We supply wiring accessories to builders of machine cabinets and site distribution boxes.
They need a panel-mounted 32 A three-phase industrial socket outlet with a protective lid.

1. It takes standard IEC 60309-2 plugs: 32 A, 380-415 V, three phases and earth, 6 h. The plug's shroud is 57.3 mm outside and 45 mm long, and fits round an insert of 45.7 to 48.2 mm. Three 6 mm pins and one 8 mm earth pin stand on a 25 mm circle, with earth at the key. Plugs of other clock positions must not connect.
2. It carries 32 A continuously and survives a 10 kA fault behind 32 A fuses.
3. Earth connects at least 3 mm before the phases. No finger reaches live metal. Clearance is at least 5.5 mm and creepage 6.3 mm.
4. It is IP44 with the lid shut and with a plug in, on a vertical panel.
5. One thumb opens the lid past 90° with less than 10 N. It shuts by itself and survives a 50 N push at the end of its travel.
6. A plug stays in when its cable is tugged with 150 N. Once released, it pulls out with less than 150 N.
7. The locking ring of a watertight plug must engage. It needs rims about 80 mm across.
8. Panels have a round 56 mm cut-out and four M5 screws on a 60 × 60 mm pattern. With the lid shut, stay within 90 mm wide, 110 mm high and 70 mm in front of the panel, and 30 mm behind it.
9. Terminals take copper wires of 2.5 to 10 mm², stripped 12 to 14 mm, with an ordinary screwdriver.
10. Mass is at most 300 g.
11. We expect 100,000 a year. This is a trade product in a crowded market, so cost matters a great deal, after safety.

## Design

## What the plug and the panel already decide

The shroud needs a ring gap 45 mm deep. A barrel round it, with walls of 2.6 mm, is about 64 mm across, so it can't sink through a 56 mm cut-out. The whole plug well must stand in front of the panel, and only the terminals go behind.

Three mechanical loads matter:

- a 150 N pull or push on the contacts
- a 150 N tug that the lid holds
- a 50 N thumb on the open lid, 86 mm from the hinge: 50 × 86 = 4,300 N·mm

## Choices weighed

| Question | Taken | Alternative | Why it loses |
|---|---|---|---|
| Barrel direction | Square to the panel, 60 mm deep with lid | Tilted 20° for the cable | 60 cos 20° + 80 sin 20° = 84 mm, over the 70 mm limit |
| Insert | Separate carrier | One moulding with the housing | Contacts want stiff glass-filled nylon; ears and rims want tough unfilled nylon |
| Contact | Turned sleeve with a steel spring band | Stamped sheet contact | Sheet has no room for 4 mm of screw thread, so a terminal block must be joined on |
| Closing the lid | Torsion spring, 160 N·mm shut | The lid's own weight | About 20 g, 22 mm in front of the pin, gives some 4 N·mm; the seal needs about 130 |

## One floor holds the electrical stack

The housing has a floor 2.5 mm thick, 49 mm behind the mouth. The carrier stands on its front and the terminal cover seats on its back. Two 2.9 × 16 screws pass through carrier and floor, and 11 mm into the cover. They clamp both to the floor, and trap the four sleeves between a lip in the carrier and the end of the cover's pockets.

The carrier's chamber tubes end in spigots that pass through the floor and lap 3 mm into the cover. This closes the straight path from the well to the terminals. The earth spigot is 15 mm across and the phase holes are 13.3 mm, so the stack goes together only with earth at 6 h.

## Contacts that grip, and terminals in the same piece

Each sleeve is one piece of brass: four slit fingers in front, a solid web, and a pillar terminal behind. The least phase section, under the band's groove, is π/4 × (8.2² − 6²) less four 0.4 mm slits, or about 23 mm². That is 32/23 = 1.4 A/mm².

Brass fingers alone lose their set when warm, so a stainless band supplies the grip. I estimate 16 N a finger on a phase and 26 N on earth. With friction of 0.25, withdrawal takes (12 × 16 + 4 × 26) × 0.25 = 74 N.

The earth sleeve's front stands 5.5 mm ahead of the others. The sleeves can slide 0.4 mm, which leaves a lead of 5.1 mm.

An 8 mm earth pin does not enter a 7.6 mm phase hole. A plug of another clock position therefore stops there or at the carrier's face, with its pins about 9 mm short of the phase sleeves.

The wire bore is 5 mm across and 14 mm deep. It lies 1.5 mm off centre, which leaves the two M4 screws 4 mm of thread in a 10 mm pillar.

## A lid that seals, hooks and stops

A ridge round the mouth presses 0.5 mm into a 2 mm sponge ring. At 35 kPa, a mean width of 0.4 mm and a length of 203 mm give 2.8 N. At 46 mm from the pin this is 130 N·mm.

The spring has ten coils of 1.5 mm wire on a 12 mm mean diameter, about 2.1 N·mm per degree:

| Lid | Wound up | Moment | At the thumb |
|---|---|---|---|
| Shut | 75° | 160 N·mm | 1.9 N |
| Open, 95° | 170° | 360 N·mm | 4.2 N |

At 95°, two spurs behind the hinge land on lugs of the housing, about 11 mm from the pin. The thumb's 4,300 N·mm becomes 390 N, or 195 N a lug. A web joins the lid's two arms into a channel to carry this bending, and the spring's leg presses on the same web.

A catch inside the lid drops behind the plug's nose. When the lid is shut it lies in the keyway, so it needs no room of its own. A cross wall between the ears seats the spring's other leg. It stops 1.8 mm short of each ear, so rain drains past it.

## Pieces, materials, processes

| Piece | Material | Process | What it asks of the shape |
|---|---|---|---|
| Housing | PA6 V0 | injection moulding, three slides | 0.6° draft, flange cored from behind |
| Carrier | PA6-GF30 V0 | injection moulding, two slides | tubes and webs instead of a solid |
| Cover | PA6-GF30 V0 | injection moulding, straight pull | screw slots open toward the seating face |
| Lid | PA6 V0 | injection moulding, side pins | drafted skirt and arms |
| Spring bush | PA6 V0 | injection moulding | lead-in at each end |
| Sleeves, 3 + 1 | brass C360 | turning, then milling and drilling | pillar left at bar size, 10 and 12 mm |
| Spring bands, 3 + 1 | stainless spring steel 301 | stamping and curling | short straight ends |
| Lid spring | stainless spring steel 301 | wire coiling | coils tighten as the lid opens |
| Hinge pin | stainless steel 304 | cold heading, knurled | small head |
| Lid seal | closed-cell EPDM foam | die cutting | flat |
| Gasket | EPDM rubber | die cutting | flat |
| Label | PET | die cutting | flat |

At 100,000 a year the moulds pay for themselves, and they put every rib and stop into a piece that is needed anyway. Bought parts are the two carrier screws and eight slotted M4 × 8 set screws.

The gasket is 1.5 mm thick in a 1.2 mm recess. The flange's rim meets the panel at 20% squeeze, so the installer can't crush it.

## Assembly, mostly from above

1. Push the bands onto the sleeves and start the terminal screws.
2. Lay the cover in a nest and drop in the sleeves.
3. Lower the housing over them, then the carrier, and drive the two screws down notches in its face.
4. Fit seal, label, bush and spring to the lid. Push the lid between the ears and press in the pin.
5. Stick on the gasket. Test with a gauge plug and at high voltage.

## Check against the brief

| Need | Verdict |
|---|---|
| 1 Plug fit | Met on diameters: bore 59.1 mm at the mouth and 58.1 at the floor for a 57.3 mm shroud, insert 47 within 45.7 to 48.2, gap 46 deep for 45. The keyway tapers from 7.4 to 6.4 mm; its fit is to be tested with a gauge plug. The carrier's face and its 7.6 mm phase holes stop plugs of other clock positions |
| 2 Current and fault | 1.4 A/mm² at the fingers; loss estimated at 2 W. Temperature rise and 10 kA to be tested |
| 3 Earth first | Met, 5.1 mm against 3 |
| 3 Finger safety | To be tested with the standard test finger; phase metal lies at least 9 mm behind a 7.6 mm hole |
| 3 Clearance, creepage | Clearance met: 5.9 mm against 5.5, between earth and phase pillars when both lean together. Creepage about 7 mm round the spigot, to be measured |
| 4 IP44 | To be tested, both ways |
| 5 Lid | Opening met: 95° against 90°, about 4.2 N before friction against 10 N. Self-closing and the 50 N push to be tested |
| 6 Plug retention, withdrawal | To be tested; withdrawal estimated at 74 N |
| 7 Locking ring | Rims 80.6 mm across; engagement to be tested |
| 8 Fit and room | Met: 80.6 wide, 99 high, 60 in front, 23.5 behind, within 90, 110, 70 and 30; the 47.6 mm cover passes the 56 mm cut-out; 5.5 mm holes at 60 × 60 |
| 9 Terminals | Depth met: 14 mm for wires stripped 12 to 14. The 5 mm bore takes solid and stranded 10 mm² wire, up to 4.2 mm, but misses the thickest flexible, 5.1 mm by IEC 60228; the bore must widen. Clamping with a 3.5 mm screwdriver to be tested |
| 10 Mass | 250 g estimated; to be weighed |
| 11 Cost | Not costed; piece and mould costs are to be worked out before release |

Weak spots that remain:

- The spring has only 30 N·mm to spare over the seal's estimated need, and hinge friction eats into that. If the lid stops short of its seal in the test, the spring must be wound up further.
- The sleeves need two milling set-ups and a drill jig after turning, which costs handling on 400,000 pieces a year.
- The lid's catch is the only lock on an ordinary plug. Should it slip or break at 150 N, its hook must grow.
- From the front, the terminals are reached only by drawing the socket out of the panel.
- There is no arc chute. An arc on unplugging must die in the narrow entry. Before release, the socket must prove this in the breaking-capacity test of IEC 60309-1; if the arc lingers or comes out at the face, the phase sleeves must start deeper, which costs contact length. The model doesn't have this change yet: its phase sleeves still start at the shallower depth.

design.py (build123d, millimetres) builds the pieces and their assembly, and ends with product, the parts list, where each made piece names the folder of its shop programs. Its other words: bodies: what moves as one, the first standing still; joins: how the copies of a body hold; joints: a tree, each at 0 in the pose drawn; holds_by: the pair that keeps a setting, or hand, or load; flexible: thin and springy; stops: copies that meet at the end of a range; springs: their two ends; order: each copy with the way it comes from, and how far; show: about six seconds of the product at work; stands: false if it is held, hung or bolted down; mounted: what a wall, door or bench holds; carries: the load of its use; yearly: how many are made in a year; spec: the ratings, loads, sizes and flows of such a product; tools: tool points with their payload.

FILE: design.py
"""Straight panel socket, IEC 60309-2, 32 A, 3P+E, 6 h, 380-415 V, IP44.

Mouldings have z along the socket's axis, toward the user, and y up.
Depths count from the mouth toward the panel.
"""
from math import cos, radians, sin, tan

from build123d import *


DRAFT, WALL = 0.6, 2.5
SLOPE = tan(radians(DRAFT))

# Plug face: IEC 60309-2, 32 A, four poles, earth at 6 h
BORE_R, INSERT_R, POLE_R = 29.55, 23.5, 12.5
KEY_R, KEY_AT = 3.7, 31.7
PHASE_PIN, EARTH_PIN = 6, 8
POLES = {0: PHASE_PIN, 90: PHASE_PIN, 180: PHASE_PIN, 270: EARTH_PIN}
FACE = 3
FLOOR = FACE + 46  # room for a shroud 45 long
FLOOR_BACK = FLOOR + WALL

# Housing; LIP, RIDGE and BARREL stand off the bore and its keyway
LIP, BARREL, RIDGE, RIDGE_HIGH, RIDGE_FLANK = 3, 2.6, (1.1, 1.9), 0.8, 20
RIM_R, RIM_FRONT, RIM_BACK, RIM_ENDS = 40.3, 2, 4.3, (9, 24.5)
COLLAR_R, COLLAR_BACK = 35.1, 10
FLANGE, FLANGE_R, FLANGE_EDGE, FLANGE_FRONT, FLANGE_BACK = 75, 5, 1.8, 45, 53.5
FIXING, FIXING_D = 60, 5.5
CORNERS, CORNER_R = 67.6, 1.1  # core pins behind the fixing bosses
FIELD, FIELD_AT = (10, 27), 27
RELIEF_R, RELIEF_DEEP = 2.5, 0.8  # behind the floor, room for the stub of the cover's sprue

# Hinge
HINGE_DEEP, HINGE_UP = HINGE = (19, 45)
EAR_IN, EAR_OUT, EAR_R, EAR_RIB, EAR_POCKET, EAR_FOOT = 11.7, 16.9, 5, 3, 2.5, 35.5
PIN_D, PIN_HEAD_D, PIN_HEAD, PIN_SLOT = 5, 6.2, 2, 1.4
KNURL, LID_BORE = 2.8, PIN_D + 0.25
LID_POSE, LID_OPEN = 60, 95
HEEL, HEEL_LONG, EYE = 9, 4.6, (6, 2.7)
SPUR_BACK, SPUR_UP, STOP_AT, STOP_LONG = 8, 13, 30, 3.6
WALL_AT, WALL_TOP, DRAIN = 36.5, 39.8, 1.8  # the cross wall

# Lid; SKIRT and SEAL stand off the bore and its keyway
LID_TOP, LID_EDGE, SKIRT = -6.5, 1.2, (4, 6)
ARM_IN, ARM_OUT, ARM_TOP = 8.7, 11.6, (38.3, 52.2)
CATCH_AT, CATCH_WIDE, CATCH_TIP = 30.5, 4, 6.5
CATCH_R, HOOK, GUSSET = 3.2, 4, (2.8, 18)
WEB_T, CRADLE = 1.8, 2.5  # web and heel reach past the pin and cradle the spring
LID_RIB, PAD_AT = 1.5, 20
SEAL, SEAL_T, SEAL_SEAT = (-0.2, 3.7), 2, -2.3  # shut, the ridge is a quarter into the sponge
LABEL, LABEL_UP, LABEL_T = (28, 22), 10.5, 0.2
GASKET, GASKET_T, GASKET_HOLE, CUT_OUT = 72, 1.5, 4.5, 56  # its holes hug the M5 flange screws
GASKET_SEAT = FLANGE_BACK - 0.8 * GASKET_T  # the flange's rim meets the panel at a fifth of squeeze

# Lid spring, on a bush round the pin, wound up by PRELOAD degrees when shut: 160 N mm shut, 300 on a plug, 360 open
WIRE, COIL_R, COIL_PITCH, COILS, LEG, LEG_DIP, PRELOAD = 1.5, 6, 1.52, 10, 19, 6, 75
COIL_OUT = COIL_R + WIRE / 2
COIL_ANGLE = COILS * 360 - LEG_DIP + LID_POSE
COIL_LONG = COIL_PITCH * COIL_ANGLE / 360
BUSH_R, BUSH_LONG, BUSH_LEAD = 4.9, 2 * ARM_IN - 0.4, 0.7

# Contact sleeves; TUBE, GROOVE and PILLAR are diameters over the pin's, and the pillar is the bar as drawn
SLEEVE_FRONT = {PHASE_PIN: 18, EARTH_PIN: 12.5}  # earth makes first
SLEEVE_END, FLOAT = 72, 0.2
TUBE, GROOVE, PILLAR, EDGE, LEAD_IN = 2.8, 2.2, 4, 0.2, 0.9
SLIT, SLIT_END = 0.4, FLOOR - 0.5  # the slits run past the pin's tip
REAM, POINT, WIRE_POINT = 0.2, tan(radians(20)) / 2, tan(radians(31)) / 2  # stock for the reamer; drill points over their diameter
BAND_AT, BAND_WIDE, BAND_END, BAND_ANGLE, BAND_FREE = 1.2, 7, 0.5, 310, 28
BAND_T = {PHASE_PIN: 0.3, EARTH_PIN: 0.4}
WIRE_D, WIRE_DEEP, WIRE_LEAD = 5, 14, 0.4  # pillar terminal of IEC 60309-1 for 2.5 to 10 mm2
WIRE_OFF = 1.5  # off centre, which leaves the screws one diameter of thread
FLAT, FLAT_LONG = 1.4, 6  # a flat keys the pillar in the cover
CLAMP_D, CLAMP_PITCH, CLAMP_LONG, CLAMPS = 4, 0.7, 8, (4, 10)

# Carrier and cover; ENTRY, CHAMBER, CHAMBER_OUT, SPIGOT and POCKET are diameters over the pin's
DISC_BACK, RIB, ENTRY_R, ENTRY = 5.2, 2, 6.7, (1.6, 0.7)
ENTRY_END = {pin: front - 2 * FLOAT for pin, front in SLEEVE_FRONT.items()}  # its lip stops the sleeve
CHAMBER, CHAMBER_OUT, SPIGOT, POCKET = (3.3, 4.6), 10, 7, 4.8
CHAMBER_END, FIT = FLOOR_BACK + 3, 0.15  # the spigots pass the floor and lap into the cover
NOTCHES, NOTCH_ROOT = {125: 11, -45: 9.5}, 16.2
SCREW_R, SCREW_D, SCREW_LONG, SCREW_HOLE, PILOT = 20.5, 2.9, 16, 3.2, 2.4
SCREW_ANGLES = 130, -45  # under the notches
COVER_R, COVER_BACK = 23.8, 77
COVER_WALL, SCREW_SLOT, DRIVER_SLOT = 1.8, CLAMP_D + 1.4, 3.9
CLAMP_TRAVEL = POLE_R - WIRE_OFF + CLAMP_LONG - COVER_R + COVER_WALL + 0.2, 1.95  # from the cover's lips to the wire bore's far wall


def across(depth):
    """The plane across the socket at a depth."""
    return Plane.XY.offset(-depth)


def side(x):
    """The side view at x, drawn as (depth, height)."""
    return Plane((x, 0, 0), x_dir=(0, 0, -1), z_dir=(1, 0, 0))


def above(height):
    """The view from above at a height, drawn as (x, depth)."""
    return Plane((0, height, 0), x_dir=(1, 0, 0), z_dir=(0, 1, 0))


def polar(radius, angle):
    return radius * cos(radians(angle)), radius * sin(radians(angle))


def turned(*profile):
    """A round body from (radius, depth) corners."""
    with BuildPart() as body:
        with BuildSketch(Plane.XZ):
            Polygon(*[(r, -depth) for r, depth in profile], align=None)
        revolve()
    return body.part


def post(radius, root, tip):
    """A round post or core pin that narrows by the draft from its root to its tip."""
    return turned((0, root), (radius, root), (radius - abs(tip - root) * SLOPE, tip), (0, tip))


def drafted(sketch, plane, amount, angle=DRAFT):
    """A sketch extruded from a plane, narrowing as it goes."""
    with BuildPart() as body:
        for face in (plane * sketch).faces():
            prism = Solid.extrude(face, plane.z_dir * amount)
            add(prism.draft(prism.faces().filter_by(plane, reverse=True), plane, angle if amount > 0 else -angle))
    return body.part


def mouth(off, blend=0):
    """The outline of bore and keyway, grown by off."""
    with BuildSketch() as outline:
        Circle(BORE_R + off)
        SlotCenterPoint((0, -KEY_AT / 2), (0, -KEY_AT), 2 * (KEY_R + off))
        if blend:
            fillet([v for v in outline.vertices() if v.Y < -1 and abs(Vector(v).length - BORE_R - off) < 0.01], blend)
    return outline.sketch


def ear():
    """The right hinge ear: a ribbed triangle between barrel and flange."""
    with BuildSketch() as outline:
        with BuildLine() as line:
            nose = CenterArc(HINGE, EAR_R, 180, -121)
            Polyline(nose @ 1, (FLANGE_FRONT, EAR_FOOT), (FLANGE_FRONT + 20, EAR_FOOT - 12), (HINGE_DEEP - EAR_R, 20), nose @ 0)
        make_face()
    with BuildSketch() as pocket:
        add(outline.sketch)
        offset(amount=-EAR_RIB)
        with Locations(HINGE):
            Circle(EAR_R + 0.6, mode=Mode.SUBTRACT)
        fillet(pocket.vertices().sort_by(Axis.Y)[-2:], 1.2)
    with BuildPart() as body:
        add(drafted(outline.sketch, side(EAR_IN - 1), EAR_OUT - EAR_IN + 1))
        fillet(body.edges().group_by(Axis.X)[-1], 0.4)
        add(drafted(pocket.sketch, side(EAR_OUT), -EAR_POCKET), mode=Mode.SUBTRACT)
        split(bisect_by=across(FLANGE_FRONT + 1))
    return body.part


def hinge_gap():
    """The room between the ears, in which the lid's arms swing."""
    with BuildSketch() as gap:
        Rectangle(2 * EAR_IN, FLANGE, align=(Align.CENTER, Align.MIN))
    return drafted(gap.sketch, above(BORE_R - 1), HINGE_UP, -DRAFT)


def make_housing():
    with BuildSketch() as flange:
        RectangleRounded(FLANGE, FLANGE, FLANGE_R)
    with BuildSketch() as hollow:
        RectangleRounded(FLANGE - 2 * WALL, FLANGE - 2 * WALL, FLANGE_R - WALL)
        add(mouth(BARREL), mode=Mode.SUBTRACT)
        with GridLocations(FIXING + FIXING_D, FIXING + FIXING_D, 2, 2):  # the fixing bosses fill the corners
            RectangleRounded(2 * (FIXING_D + RIB), 2 * (FIXING_D + RIB), FIXING_D / 2 + RIB, mode=Mode.SUBTRACT)
    with BuildSketch() as rims:  # bayonet rims for the ring of a watertight plug; flat behind
        with Locations((-RIM_ENDS[0], RIM_ENDS[1])):
            quarter = Rectangle(2 * RIM_R, 2 * RIM_R, align=(Align.MIN, Align.MAX))
        add(quarter.rotate(Axis.Z, 180))
        Circle(RIM_R, mode=Mode.INTERSECT)
        Circle(COLLAR_R)
        fillet([v for v in rims.vertices() if abs(v.Y) > 1], 0.8)
    with BuildSketch() as stops:
        with Locations((0, STOP_AT)):
            Rectangle(2 * EAR_IN + 1, STOP_LONG)
            Rectangle(2 * ARM_IN - 0.4, STOP_LONG, mode=Mode.SUBTRACT)
    with BuildSketch() as wall:
        with Locations((0, WALL_AT)):
            Rectangle(2 * (EAR_IN - DRAIN), WALL)

    with BuildPart() as housing:
        extrude(across(RIM_BACK) * rims.sketch, RIM_BACK - RIM_FRONT)
        fillet(housing.edges().group_by(Axis.Z)[-1], 0.4)
        with BuildSketch(across(COLLAR_BACK)):  # the collar ends behind the rims
            Circle(COLLAR_R)
            split(bisect_by=Plane.XZ.offset(2 - RIM_ENDS[1]), keep=Keep.BOTTOM)
        extrude(amount=COLLAR_BACK - RIM_BACK)
        with BuildSketch(across(RIM_BACK)):  # ties from the rim to the ears
            Rectangle(2 * (EAR_IN + 2), RIM_R, align=(Align.CENTER, Align.MIN))
            Circle(COLLAR_R, mode=Mode.INTERSECT)
        extrude(amount=RIM_BACK - (HINGE_DEEP - EAR_R + 1))
        add(right := ear())
        mirror(right, Plane.YZ)  # the left ear
        add(hinge_gap(), mode=Mode.SUBTRACT)

        with BuildPart():  # the lid's spurs land flat on a lug at each ear
            add(drafted(stops.sketch, above(BORE_R - 1), HINGE_UP - BORE_R))
            with Locations(side(0) * Pos(*HINGE) * Rot(0, 0, -LID_OPEN)):
                Box(2 * SPUR_BACK, 4 * SPUR_UP, 2 * EAR_OUT, mode=Mode.SUBTRACT)
        with BuildPart():  # cross wall: rain runs out past its ends, and a notch seats the spring's leg
            add(drafted(wall.sketch, above(BORE_R), WALL_TOP - BORE_R))
            with Locations(side(COIL_LONG / 2) * Pos(*HINGE)):
                Box(4 * LEG, 2 * COIL_OUT, WIRE + 0.4, mode=Mode.SUBTRACT)

        plate = drafted(flange.sketch, across(FLANGE_FRONT), FLANGE_FRONT - FLANGE_BACK)
        add(plate.fillet(FLANGE_EDGE, plate.edges().group_by(Axis.Z)[-1]))
        extrude(across(RIM_FRONT) * mouth(BARREL), RIM_FRONT - FLANGE_FRONT - WALL)
        extrude(mouth(LIP), -RIM_FRONT)
        add(drafted(mouth(RIDGE[1]) - mouth(RIDGE[0]), across(0), RIDGE_HIGH, RIDGE_FLANK))
        add(drafted(mouth(0), across(0), -FLOOR), mode=Mode.SUBTRACT)

        with BuildPart(mode=Mode.SUBTRACT):  # marking field
            with BuildSketch(side(0)):
                with Locations((FIELD_AT, 0)):
                    RectangleRounded(*FIELD, 1.5)
            extrude(amount=RIM_R)
            Cylinder(BORE_R + BARREL - 0.4, 2 * FLOOR, mode=Mode.SUBTRACT)

        # Cored back with sealing ring, fixing bosses and the seats of gasket and cover
        add(drafted(hollow.sketch, across(FLANGE_BACK), FLANGE_BACK - FLANGE_FRONT - WALL), mode=Mode.SUBTRACT)
        with BuildSketch(across(FLANGE_BACK)):
            RectangleRounded(GASKET + 0.4, GASKET + 0.4, FLANGE_R - 1)
        extrude(amount=FLANGE_BACK - GASKET_SEAT, mode=Mode.SUBTRACT)
        add(post(BORE_R - 0.3, FLANGE_BACK, FLOOR_BACK), mode=Mode.SUBTRACT)
        add(turned((COVER_R + 0.2, FLOOR_BACK), (COVER_R + 1.8, FLOOR_BACK), (COVER_R + 1.7, FLANGE_BACK), (COVER_R + 0.3, FLANGE_BACK)))
        add(post(RELIEF_R, FLOOR_BACK, FLOOR_BACK - RELIEF_DEEP), mode=Mode.SUBTRACT)
        with GridLocations(FIXING, FIXING, 2, 2):
            add(post(FIXING_D / 2 + (FLANGE_BACK - FLANGE_FRONT) * SLOPE, FLANGE_BACK, FLANGE_FRONT), mode=Mode.SUBTRACT)
        with GridLocations(CORNERS, CORNERS, 2, 2):
            add(post(CORNER_R, FLANGE_BACK, FLANGE_FRONT + WALL), mode=Mode.SUBTRACT)

        with BuildSketch(across(FLOOR)):  # a hole for each spigot; the larger one sets earth at 6 h
            for angle, pin in POLES.items():
                with Locations(polar(POLE_R, angle)):
                    Circle((pin + SPIGOT) / 2 + FIT)
            with Locations(*[polar(SCREW_R, angle) for angle in SCREW_ANGLES]):
                Circle(SCREW_HOLE / 2)
        extrude(amount=-WALL, mode=Mode.SUBTRACT)

        with Locations(side(EAR_OUT) * Pos(*HINGE)):
            CounterBoreHole(PIN_D / 2, PIN_HEAD_D / 2 + 0.15, PIN_HEAD)
    return housing.part


def web_underside():
    """The lower edge of web and arms, from the skirt to behind the pin."""
    return Vector(LID_EDGE, BORE_R + 2), Vector(HINGE) + (CRADLE, -COIL_OUT - WEB_T)


def spur():
    """The corners of the spur behind the heel, from its foot over its tip."""
    return [Vector(HINGE) + corner for corner in [(SPUR_BACK, -PIN_D / 2), (SPUR_BACK, SPUR_UP), (SPUR_BACK - WALL, SPUR_UP), (0, HEEL)]]


def make_lid():
    root, tail = web_underside()
    seat = Vector(HINGE) - (0, COIL_OUT / cos(radians(LEG_DIP)))
    with BuildSketch() as arm:  # its spur takes a thumb's force at the stop
        Polygon((LID_TOP, BORE_R + 1), root, tail, *spur(), (HINGE_DEEP, ARM_TOP[1]), (LID_TOP, ARM_TOP[0]), align=None)
        fillet(arm.vertices().group_by(Axis.X)[0].sort_by(Axis.Y)[-1], 3)
        fillet(arm.vertices().group_by(Axis.X)[-1].sort_by(Axis.Y)[0], 6)
    with BuildSketch() as arms:
        with GridLocations(ARM_IN + ARM_OUT, 0, 2, 1):
            Rectangle(ARM_OUT - ARM_IN, 3 * HINGE_UP)
    with BuildSketch() as web:  # it makes a channel of the arms, and the spring's leg presses on it
        Polygon(root - (5, 0), root, tail, seat + (CRADLE, -0.3), seat, seat - polar(LEG + 3.5, LEG_DIP), align=None)
    with BuildSketch() as heel:
        with Locations((0, HINGE_UP + HEEL)):
            Rectangle(2 * ARM_OUT, HEEL / 2, align=(Align.CENTER, Align.MAX))
        fillet(heel.vertices().group_by(Axis.Y)[-1], 1.8)
        with Locations((0, HINGE_UP)):
            Rectangle(2 * ARM_IN, 2 * COIL_OUT + 1, mode=Mode.SUBTRACT)
    with BuildSketch() as well:  # it leaves a pad at the arms' root
        Circle(BORE_R + SEAL[0])
        split(bisect_by=Plane.XZ.offset(-PAD_AT))
    with BuildSketch() as ribs:
        with GridLocations((ARM_IN + ARM_OUT) / 2, 0, 5, 1):
            Rectangle(LID_RIB, 2 * BORE_R + WALL)
    with BuildSketch() as gusset:
        with Locations((0, -KEY_AT)):
            Rectangle(*GUSSET, align=(Align.CENTER, Align.MIN))
    with BuildSketch() as hook:
        with Locations((0, -CATCH_AT)):
            Polygon((LID_TOP, -5), (CATCH_TIP - HOOK, -5), (CATCH_TIP, -2), (CATCH_TIP, -0.2),
                    (CATCH_TIP - HOOK, 0), (LID_EDGE + 0.2, 7), (LID_TOP + WALL, GUSSET[1] - 2), (LID_TOP, GUSSET[1] - 2), align=None)
        fillet(hook.vertices().group_by(Axis.X)[-1], 0.6)

    with BuildPart() as lid:
        add(drafted(mouth(SKIRT[1], blend=2), across(LID_EDGE), LID_EDGE - LID_TOP))
        fillet(lid.edges().group_by(Axis.Z)[-1], 1.6)
        with BuildPart():  # two arms, drafted both ways from the pin
            for way in (1, -1):
                add(drafted(arms.sketch, across(HINGE_DEEP), way * HINGE_UP))
            extrude(side(0) * arm.sketch, EAR_IN, both=True, mode=Mode.INTERSECT)
        extrude(side(0) * web.sketch, ARM_IN + 1, both=True)

        for long in (HEEL_LONG, -CRADLE):
            add(drafted(heel.sketch, across(HINGE_DEEP), long))
        with BuildSketch(across(HINGE_DEEP - HEEL_LONG)):  # an eye at each end, no hair slot beside it
            with Locations((0, HINGE_UP + HEEL - 0.9 - EYE[1] / 2)), GridLocations(2 * (ARM_OUT - 0.9) - EYE[0], 0, 2, 1):
                RectangleRounded(*EYE, 1)
        extrude(amount=-3, mode=Mode.SUBTRACT)

        # Inside: a seat for the seal
        add(drafted(mouth(SKIRT[0] + 0.1), across(HINGE_DEEP), HINGE_DEEP - SEAL_SEAT), mode=Mode.SUBTRACT)
        add(drafted(well.sketch, across(SEAL_SEAT), SEAL_SEAT - LID_TOP - WALL), mode=Mode.SUBTRACT)
        with BuildPart():  # ribs keep the lid from bowing when the plug is tugged
            add(drafted(ribs.sketch, across(LID_TOP + WALL), LID_TOP + WALL - LID_EDGE))
            add(turned((0, LID_TOP), (BORE_R + SEAL[1], LID_TOP), (INSERT_R, FACE), (0, FACE)), mode=Mode.INTERSECT)
        # The catch drops behind the plug's nose, and lies in the keyway when the lid is shut
        with BuildPart():
            with Locations((0, -KEY_AT)):
                add(turned((0, LID_TOP + WALL), (CATCH_R + 0.1, LID_TOP + WALL), (CATCH_R, CATCH_TIP - HOOK), (CATCH_WIDE / 2, CATCH_TIP), (0, CATCH_TIP)))
            split(bisect_by=Plane.XZ.offset(CATCH_AT))
            add(drafted(gusset.sketch, across(LID_TOP + WALL), LID_TOP - CATCH_TIP))
            extrude(side(0) * hook.sketch, CATCH_WIDE, both=True, mode=Mode.INTERSECT)

        with BuildSketch(across(LID_TOP)):
            with Locations((0, LABEL_UP)):
                RectangleRounded(LABEL[0] + 0.5, LABEL[1] + 0.5, 1.7)
        extrude(amount=-LABEL_T, mode=Mode.SUBTRACT)
        with Locations(side(EAR_IN) * Pos(*HINGE)):
            Hole(LID_BORE / 2)
    return lid.part


def make_carrier():
    """Face disc, four ribbed chamber tubes that seat on the floor and shut its holes, and a foot under each notch."""
    web_r = POLE_R * cos(radians(45))
    with BuildSketch() as ribs:
        with PolarLocations(INSERT_R, 4):
            Rectangle(INSERT_R - POLE_R, RIB, align=(Align.MAX, Align.CENTER))
    with BuildSketch() as webs:
        with PolarLocations(web_r, 4, 45):
            Rectangle(WALL, POLE_R)
    with BuildPart() as carrier:
        add(post(INSERT_R, DISC_BACK, FACE))
        with BuildSketch(across(FACE)):  # notches let a driver down to the carrier screws
            for angle, wide in NOTCHES.items():
                SlotCenterPoint(polar(INSERT_R + wide, angle), polar(NOTCH_ROOT + wide / 2, angle), wide)
        extrude(amount=FACE - DISC_BACK, mode=Mode.SUBTRACT)
        fillet(carrier.edges().group_by(Axis.Z)[-1], 0.3)
        add(drafted(ribs.sketch, across(DISC_BACK), DISC_BACK - FLOOR))
        add(drafted(webs.sketch, across(DISC_BACK), DISC_BACK - FLOOR))
        with BuildPart():  # feet
            add(turned((web_r, FLOOR), (web_r, FLOOR - WALL - 0.4), (SCREW_R - 3, FLOOR - WALL), (INSERT_R, FLOOR - WALL), (INSERT_R, FLOOR)))
            with PolarLocations(0, 2):
                Box(INSERT_R, INSERT_R, FLOOR, align=(Align.MIN, Align.MIN, Align.MAX), mode=Mode.SUBTRACT)
            with Locations(*[(*polar(SCREW_R, angle), WALL - FLOOR) for angle in SCREW_ANGLES]):
                Hole(SCREW_HOLE / 2)
        for angle, pin in POLES.items():
            hole, throat, front, back, spigot = [(pin + over) / 2 for over in (*ENTRY, *CHAMBER, SPIGOT)]
            entry = [(hole, FACE + 3)] if pin == EARTH_PIN else [(ENTRY_R - 0.1, FACE + 0.3), (ENTRY_R - 0.3, FACE + 5), (hole, FACE + 5.3)]
            with Locations(polar(POLE_R, angle)):
                add(post((pin + CHAMBER_OUT) / 2, DISC_BACK, FLOOR))
                add(turned((0, FLOOR), (spigot, FLOOR), (spigot - 0.05, CHAMBER_END - 1), (spigot - 0.4, CHAMBER_END), (0, CHAMBER_END)))
                add(turned((0, FACE), (ENTRY_R + 0.2, FACE), *entry, (throat, ENTRY_END[pin]), (front, ENTRY_END[pin]),
                           (back, CHAMBER_END), (0, CHAMBER_END)), mode=Mode.SUBTRACT)
    return carrier.part


def screw_slots():
    """The terminal screws stand in these slots of the cover, captive behind lips that pass only a screwdriver."""
    with BuildSketch() as slots:
        with PolarLocations(POLE_R, 4):
            Rectangle(COVER_R - COVER_WALL - POLE_R, SCREW_SLOT, align=(Align.MIN, Align.CENTER))
            Rectangle(POLE_R, DRIVER_SLOT, align=(Align.MIN, Align.CENTER))
    return drafted(slots.sketch, across(FLOOR_BACK), FLOOR_BACK - SLEEVE_END + CLAMPS[0] - SCREW_SLOT / 2)


def cover_hollow():
    """The room behind the cover's plate, round its terminal towers and screw bosses."""
    plate = FLOOR_BACK + WALL
    with BuildSketch() as hoods:
        with PolarLocations(POLE_R, 4):
            Rectangle(POLE_R, SCREW_SLOT + 2 * COVER_WALL, align=(Align.MIN, Align.CENTER))
    with BuildPart() as hollow:
        add(post(COVER_R - COVER_WALL, COVER_BACK, plate))
        add(drafted(hoods.sketch, across(plate), plate - SLEEVE_END - 0.5), mode=Mode.SUBTRACT)
        for angle, pin in POLES.items():
            foot, tower = (pin + SPIGOT) / 2 + 1.3, (pin + POCKET) / 2 + 1.5
            with Locations(polar(POLE_R, angle)):
                add(turned((0, plate), (foot, plate), (foot - 0.1, CHAMBER_END + 1), (tower, CHAMBER_END + 2),
                           (tower - 0.2, SLEEVE_END + COVER_WALL), (0, SLEEVE_END + COVER_WALL)), mode=Mode.SUBTRACT)
        with PolarLocations(POLE_R - WIRE_OFF, 4):  # a collar round each wire entry
            add(post(WIRE_D + 0.1, SLEEVE_END + COVER_WALL, COVER_BACK), mode=Mode.SUBTRACT)
        with Locations(*[polar(SCREW_R, angle) for angle in SCREW_ANGLES]):
            add(post(SCREW_D + 0.4, plate, FLOOR_BACK + SCREW_LONG - 2), mode=Mode.SUBTRACT)
    return hollow.part


def make_cover():
    # A plate with a skirt, four terminal towers and two screw bosses; it closes only with earth on earth
    with BuildSketch() as key:
        Rectangle(2 * EARTH_PIN, 2 * FLAT, align=(Align.CENTER, Align.MIN))
    with BuildPart() as cover:
        add(post(COVER_R, FLOOR_BACK, COVER_BACK))
        fillet(cover.edges().sort_by(Axis.Z)[0], 0.5)
        add(cover_hollow(), mode=Mode.SUBTRACT)
        add(screw_slots(), mode=Mode.SUBTRACT)
        for angle, pin in POLES.items():
            socket, r, step = (pin + SPIGOT) / 2 + FIT, (pin + POCKET) / 2, CHAMBER_END + FLOAT
            with BuildPart(mode=Mode.PRIVATE) as pocket:
                add(turned((0, FLOOR_BACK), (socket + 0.4, FLOOR_BACK), (socket, FLOOR_BACK + 0.6), (socket - 0.03, step), (r + 0.4, step),
                           (r, step + 1), (r - 0.2, SLEEVE_END), (0, SLEEVE_END)))
                with Locations((0, (pin + PILLAR) / 2 - FLAT + FLOAT)):
                    add(drafted(key.sketch, across(SLEEVE_END), FLAT_LONG - 1, 4), mode=Mode.SUBTRACT)
            add(Rot(0, 0, angle) * Pos(POLE_R, 0) * pocket.part, mode=Mode.SUBTRACT)
        with PolarLocations(POLE_R - WIRE_OFF, 4):  # each funnel ends inside the wire bore's countersink
            add(turned((0, SLEEVE_END), (WIRE_D / 2 + FIT, SLEEVE_END), (WIRE_D / 2 + 1.2, SLEEVE_END + 2),
                       (WIRE_D / 2 + 1.5, COVER_BACK), (0, COVER_BACK)), mode=Mode.SUBTRACT)
        with Locations(*[polar(SCREW_R, angle) for angle in SCREW_ANGLES]):
            add(post(PILOT / 2, FLOOR_BACK, FLOOR_BACK + SCREW_LONG - 4), mode=Mode.SUBTRACT)
            add(turned((0, FLOOR_BACK), (SCREW_HOLE / 2, FLOOR_BACK), (0, FLOOR_BACK + SCREW_D)), mode=Mode.SUBTRACT)
    return cover.part


def sleeve(pin):
    """Contact sleeve, standing on its terminal end: four fingers, web and pillar terminal.

    Drawn as machined, and as a pin holds it: without one, the band closes the slits at the mouth.
    """
    long, pillar = SLEEVE_END - SLEEVE_FRONT[pin], (pin + PILLAR) / 2
    on_end = (Align.CENTER, Align.CENTER, Align.MIN)
    with BuildPart() as body:
        Cylinder(pillar, SLEEVE_END - FLOOR, align=on_end)
        Cylinder((pin + TUBE) / 2, long, align=on_end)
        chamfer(body.edges().sort_by(Axis.Z)[-1], EDGE)
        with BuildSketch(Plane.XY.offset(long - BAND_AT + FLOAT / 2)):
            Circle(pin)
            Circle((pin + GROOVE) / 2, mode=Mode.SUBTRACT)
        extrude(amount=-BAND_WIDE - FLOAT, mode=Mode.SUBTRACT)
        reamed, drill = FLOOR - SLEEVE_FRONT[pin], pin - REAM
        with Locations((0, 0, long)):
            add(turned((0, 0), (pin / 2 + LEAD_IN, 0), (pin / 2, LEAD_IN), (pin / 2, reamed), (drill / 2, reamed),
                       (drill / 2, reamed + 1), (0, reamed + 1 + POINT * drill)), mode=Mode.SUBTRACT)
            Box(SLIT, 3 * pin, 2 * (SLIT_END - SLEEVE_FRONT[pin]), mode=Mode.SUBTRACT)
            Box(3 * pin, SLIT, 2 * (SLIT_END - SLEEVE_FRONT[pin]), mode=Mode.SUBTRACT)
        with Locations((-WIRE_OFF, 0)):
            add(turned((0, 0), (WIRE_D / 2 + WIRE_LEAD, 0), (WIRE_D / 2, -WIRE_LEAD), (WIRE_D / 2, -WIRE_DEEP),
                       (0, -WIRE_DEEP - WIRE_POINT * WIRE_D)), mode=Mode.SUBTRACT)
        with BuildSketch(Plane.YZ.offset(-WIRE_OFF)):
            with Locations(*[(0, z) for z in CLAMPS]):
                Circle(CLAMP_D / 2)
        extrude(amount=2 * pillar, mode=Mode.SUBTRACT)
        with Locations((0, pillar - FLAT)):
            Box(2 * pillar, pillar, FLAT_LONG, align=(Align.CENTER, Align.MIN, Align.MIN), mode=Mode.SUBTRACT)
    return body.part


def make_phase_sleeve():
    return sleeve(PHASE_PIN)


def make_earth_sleeve():
    return sleeve(EARTH_PIN)


def band(pin):
    """Open spring band round the fingers, curled BAND_FREE degrees further than it sits: 16 N a finger, 26 N on earth."""
    with BuildPart() as body:
        with BuildSketch(Plane.XZ):
            with Locations(((pin + GROOVE) / 2, 0)):
                Rectangle(BAND_T[pin], BAND_WIDE, align=Align.MIN)
        revolve(revolution_arc=BAND_ANGLE)
        extrude(body.faces().sort_by(SortBy.AREA)[:2], BAND_END)
    return body.part


def make_phase_band():
    return band(PHASE_PIN)


def make_earth_band():
    return band(EARTH_PIN)


def pin_profile():
    """Head, a knurl that bites in the right ear, and a pointed shank that ends in the left one."""
    long, r = 2 * EAR_OUT - PIN_HEAD, PIN_D / 2
    # The knurl is drawn at its blank's size; rolled, its crests stand about 0.4 over the hole
    return [(0, -PIN_HEAD), (PIN_HEAD_D / 2, -PIN_HEAD), (PIN_HEAD_D / 2, 0), (r + 0.05, 0), (r + 0.05, KNURL),
            (r, KNURL + 0.2), (r, long - 1.4), (r - 0.8, long), (0, long)]


def make_hinge_pin():
    with BuildPart() as pin:
        add(turned(*pin_profile()))
        fillet(pin.edges().sort_by(Axis.Z)[-1], 0.2)
        with Locations((0, 0, PIN_HEAD)):
            Box(2 * PIN_D, PIN_SLOT, PIN_HEAD, mode=Mode.SUBTRACT)
    return pin.part


def make_lid_spring():
    coil = Helix(COIL_PITCH, COIL_LONG, COIL_R).edge()
    legs = Line((COIL_R, -LEG), coil @ 0), Line(coil @ 1, coil @ 1 + Vector(polar(LEG, COIL_ANGLE + 90)))
    path = Wire([legs[0].edge(), *[coil.trim(n / COILS, (n + 1) / COILS) for n in range(COILS)], legs[1].edge()])
    with BuildPart() as spring:
        with BuildSketch(Plane(path @ 0, z_dir=path % 0)):
            Circle(WIRE / 2)
        sweep(path=path, is_frenet=True)
    return spring.part


def make_spring_bush():
    """The coil's arbor, with a lead-in for the pin at each end."""
    bore, taper = LID_BORE / 2, BUSH_LONG * SLOPE
    with BuildPart() as bush:
        add(post(BUSH_R, 0, BUSH_LONG))
        add(turned((0, 0), (bore + BUSH_LEAD, 0), (bore + taper, BUSH_LEAD), (bore, BUSH_LONG - BUSH_LEAD),
                   (bore + BUSH_LEAD, BUSH_LONG), (0, BUSH_LONG)), mode=Mode.SUBTRACT)
    return bush.part


def make_lid_seal():
    with BuildPart() as seal:
        with BuildSketch():
            add(mouth(SEAL[1]))
            add(mouth(SEAL[0]), mode=Mode.SUBTRACT)
        extrude(amount=SEAL_T)
    return seal.part


def make_gasket():
    with BuildPart() as gasket:
        with BuildSketch():
            RectangleRounded(GASKET, GASKET, FLANGE_R - 1)
            Circle(CUT_OUT / 2, mode=Mode.SUBTRACT)
            with GridLocations(FIXING, FIXING, 2, 2):
                Circle(GASKET_HOLE / 2, mode=Mode.SUBTRACT)
        extrude(amount=GASKET_T)
    return gasket.part


def make_label():
    with BuildPart() as label:
        with BuildSketch():
            RectangleRounded(*LABEL, 1.5)
        extrude(amount=LABEL_T)
    return label.part


def make_carrier_screw():
    r = SCREW_D / 2
    with BuildPart() as screw:
        add(turned((0, -2.4), (1.8, -2.4), (2.75, -1.4), (2.75, 0), (r, 0), (r, SCREW_LONG - 2.3), (0.3, SCREW_LONG), (0, SCREW_LONG)))
        with Locations((0, 0, 2.4)):
            Box(3, 0.7, 3, mode=Mode.SUBTRACT)
            Box(0.7, 3, 3, mode=Mode.SUBTRACT)
    return screw.part


def make_terminal_screw():
    with BuildPart() as screw:
        Cylinder(CLAMP_D / 2, CLAMP_LONG, align=(Align.CENTER, Align.CENTER, Align.MAX))
        chamfer(screw.edges().sort_by(Axis.Z)[0], 0.5)
        with BuildSketch():
            Rectangle(0.6, 2 * CLAMP_D)
        extrude(amount=-1.3, mode=Mode.SUBTRACT)
    return screw.part


SOCKET = Pos(0, 0, RIM_R) * Rot(90, 0, 0)
PIVOT = Vector(0, HINGE_DEEP, RIM_R + HINGE_UP)
LID = Pos(PIVOT) * Rot(-LID_POSE, 0, 0) * Pos(-PIVOT) * SOCKET
SPRING = Plane(PIVOT + (COIL_LONG / 2, 0, 0), x_dir=(0, 0, -1), z_dir=(-1, 0, 0)).location
*PHASES, EARTH = SLEEVES = [SOCKET * Rot(0, 0, angle) * Pos(POLE_R, 0, -SLEEVE_END) for angle in POLES]
BANDS = {pin: Pos(0, 0, SLEEVE_END - front - BAND_AT - BAND_WIDE) * Rot(0, 0, 180 - BAND_ANGLE / 2) for pin, front in SLEEVE_FRONT.items()}
TERMINALS = [place * Pos(CLAMP_LONG - WIRE_OFF, 0, z) * Rot(0, 90, 0) for place in SLEEVES for z in CLAMPS]

if __name__ == "__main__":
    phase_sleeve, phase_band = make_phase_sleeve(), make_phase_band()
    carrier_screw, terminal_screw = make_carrier_screw(), make_terminal_screw()
    assembly = Compound(children=[
        SOCKET * make_housing(),  # Housing-1
        SOCKET * make_carrier(),  # Carrier-1
        SOCKET * make_cover(),  # Cover-1
        *[SOCKET * Pos(*polar(SCREW_R, angle), WALL - FLOOR) * carrier_screw for angle in SCREW_ANGLES],  # Carrier screw
        *[place * phase_sleeve for place in PHASES],  # Phase sleeve
        *[place * BANDS[PHASE_PIN] * phase_band for place in PHASES],  # Phase band
        EARTH * make_earth_sleeve(),  # Earth sleeve-1
        EARTH * BANDS[EARTH_PIN] * make_earth_band(),  # Earth band-1
        *[place * terminal_screw for place in TERMINALS],  # Terminal screw
        SOCKET * Pos(0, 0, -GASKET_SEAT - GASKET_T) * make_gasket(),  # Gasket-1
        LID * make_lid(),  # Lid-1
        LID * Pos(0, 0, -SEAL_SEAT - SEAL_T) * make_lid_seal(),  # Lid seal-1
        LID * Pos(0, LABEL_UP, -LID_TOP - LABEL_T) * make_label(),  # Label-1
        SPRING * make_lid_spring(),  # Lid spring-1
        Pos(PIVOT + (BUSH_LONG / 2, 0, 0)) * Rot(0, 90, 0) * make_spring_bush(),  # Spring bush-1
        Pos(PIVOT + (EAR_OUT - PIN_HEAD, 0, 0)) * Rot(0, 90, 0) * Rot(0, 0, 105) * make_hinge_pin(),  # Hinge pin-1
    ])

sleeves = ["Phase sleeve-1", "Phase sleeve-2", "Phase sleeve-3", "Earth sleeve-1"]
bands = [name.replace("sleeve", "band") for name in sleeves]
screws = [f"Terminal screw-{n}" for n in range(1, len(TERMINALS) + 1)]
screw_range = [round(360 * mm / CLAMP_PITCH) for mm in CLAMP_TRAVEL]
lid_out, catch_at = Plane(LID).z_dir, (LID * Pos(0, -CATCH_AT, 1 - CATCH_TIP)).position
product = {
    "name": "Panel socket 32 A 3P+E IP44",
    "yearly": 100000,
    "pieces": {
        "Housing": {"folder": "housing", "material": "PA6 V0", "finish": "#d9d7d8 plastic"},
        "Carrier": {"folder": "carrier", "material": "PA6-GF30 V0", "finish": "#f0f0f0 plastic"},
        "Cover": {"folder": "cover", "material": "PA6-GF30 V0", "finish": "#f0f0f0 plastic"},
        "Lid": {"folder": "lid", "material": "PA6 V0", "finish": "#ad3236 plastic"},
        "Phase sleeve": {"folder": "phase_sleeve", "material": "brass C360", "finish": "brass"},
        "Earth sleeve": {"folder": "earth_sleeve", "material": "brass C360", "finish": "brass"},
        "Phase band": {"folder": "phase_band", "material": "stainless spring steel 301", "finish": "stainless steel", "flexible": True},
        "Earth band": {"folder": "earth_band", "material": "stainless spring steel 301", "finish": "stainless steel", "flexible": True},
        "Hinge pin": {"folder": "hinge_pin", "material": "stainless steel 304", "finish": "stainless steel"},
        "Lid spring": {"folder": "lid_spring", "material": "stainless spring steel 301", "finish": "stainless steel"},
        "Spring bush": {"folder": "spring_bush", "material": "PA6 V0", "finish": "#d9d7d8 plastic"},
        "Lid seal": {"folder": "lid_seal", "material": "foam", "finish": "black rubber"},  # closed-cell EPDM, ASTM D1056 2A1 (14 to 35 kPa)
        "Gasket": {"folder": "gasket", "material": "rubber EPDM", "finish": "black rubber"},
        "Label": {"folder": "label", "material": "PET", "finish": "#ffffff plastic"},
        "Carrier screw": {"bought": f"TAPPING {SCREW_D}x{SCREW_LONG}"},
        "Terminal screw": {"bought": f"slotted set screw ISO 4766 M{CLAMP_D}x{CLAMP_LONG}", "material": "steel", "finish": "zinc steel", "grams": 0.6,
                           "threads": [{"male": True, "d": CLAMP_D, "pitch": CLAMP_PITCH, "from": [0, 0, 0], "to": [0, 0, -CLAMP_LONG]}]},
    },
    "bodies": {"socket": ["Housing-1"], "lid": ["Lid-1", "Lid seal-1", "Label-1"], **{f"screw {n}": [name] for n, name in enumerate(screws, 1)}},
    # Gasket, seal and label are cut from self-adhesive sheet, with no glue added
    "joins": [["Hinge pin-1", "Housing-1", "press"], ["Gasket-1", "Housing-1", "glue"], ["Lid seal-1", "Lid-1", "glue"], ["Label-1", "Lid-1", "glue"],
              *[[ring, contact, "snap"] for ring, contact in zip(bands, sleeves)]],
    "joints": [{"name": "lid", "type": "hinge", "on": "socket", "moves": "lid", "at": PIVOT, "axis": [-1, 0, 0],
                "range": [-LID_POSE, LID_OPEN - LID_POSE], "holds_by": "posed"},  # let go, the spring shuts it
               *[{"name": f"terminal {n}", "type": "screw", "on": "socket", "moves": f"screw {n}", "at": place.position,
                  "axis": -Plane(place).z_dir, "pitch": CLAMP_PITCH, "range": screw_range}
                 for n, place in enumerate(TERMINALS, 1)]],
    "stops": [{"joint": "lid", "at": -LID_POSE, "between": ["Lid seal-1", "Housing-1"]},
              {"joint": "lid", "at": LID_OPEN - LID_POSE, "between": ["Lid-1", "Housing-1"]},
              *[{"joint": f"terminal {n + 1}", "at": end, "between": [name, other]}
                for n, name in enumerate(screws) for end, other in zip(screw_range, ["Cover-1", sleeves[n // 2]])]],
    "springs": [{"copy": "Lid spring-1", "from": ["socket", (SPRING * Pos(COIL_R, -LEG, 0)).position],
                 "to": ["lid", (SPRING * Rot(0, 0, COIL_ANGLE) * Pos(COIL_R, LEG, COIL_LONG)).position]}],
    "order": [
        {"put": ["Cover-1"]},  # it lies in a nest, and sleeves, housing, carrier and screws all come from above
        *[{"group": f"pole {n + 1}", "steps": [
            {"put": [sleeves[n]]},
            {"put": [bands[n]], "from": [0, -1, 0], "travel": 12},  # off a taper mandrel
            {"put": screws[2 * n:2 * n + 2], "from": Plane(place).x_dir, "travel": 12}]} for n, place in enumerate(SLEEVES)],
        *[{"put": [f"@pole {n + 1}"], "from": [0, -1, 0], "travel": 65} for n in range(len(SLEEVES))],
        {"put": ["Housing-1"], "from": [0, -1, 0], "travel": 50},
        {"put": ["Carrier-1"], "from": [0, -1, 0], "travel": 60},
        {"put": ["Carrier screw-1", "Carrier screw-2"], "from": [0, -1, 0], "travel": 70},
        {"group": "spring", "steps": [{"put": ["Spring bush-1"]}, {"put": ["Lid spring-1"], "from": [-1, 0, 0], "travel": 20}]},
        {"group": "lid", "steps": [
            {"put": ["Lid-1"]},
            {"put": ["Lid seal-1"], "from": -lid_out, "travel": 35},
            {"put": ["Label-1"], "from": lid_out, "travel": 10},
            {"put": ["@spring"], "from": [0, *polar(1, LEG_DIP - LID_POSE)], "travel": 35}]},  # web and heel keep it on the axis until the pin is in
        {"put": ["@lid"], "from": [0, 0, 1], "travel": 40},
        {"put": ["Hinge pin-1"], "from": [1, 0, 0], "travel": 40},
        {"put": ["Gasket-1"], "from": [0, 1, 0], "travel": 30},
    ],
    "show": [{"move": {"lid": -LID_POSE, "terminal 1": -1080, "terminal 2": -1080}, "seconds": 1},
             {"move": {"terminal 1": 0, "terminal 2": 0}, "seconds": 1},
             {"move": {"lid": LID_OPEN - LID_POSE}, "seconds": 2},
             {"move": {"lid": -LID_POSE}, "seconds": 1},
             {"move": {"lid": 0}, "seconds": 1}],
    "carries": [{"on": sleeves, "newtons": 150, "way": [0, -1, 0]}],  # pulling the plug
    "stands": False,
    "mounted": ["Housing-1"],
    "spec": {
        "volts": 415, "amps": 32, "hz": 50, "watts_lost": 2, "ip": "IP44",
        "ka": 10,  # conditional: only behind the installation's 32 A fuses
        "grams": 250,
        "mates": [["Housing-1", "CEE 32 4 socket"], ["Housing-1", f"holes {FIXING}"]],
        "loads": [{"joint": "lid", "newtons": 50},  # a thumb against the stop
                  {"on": "Lid-1", "newtons": 150, "at": catch_at, "way": (catch_at - PIVOT).normalized()}],  # a tug on the plug, all on the catch
        "swap": {"pull": [0, -1, 0], "grip": "Housing-1", "release": "four flange screws", "live": False, "tools": True},
    },
}
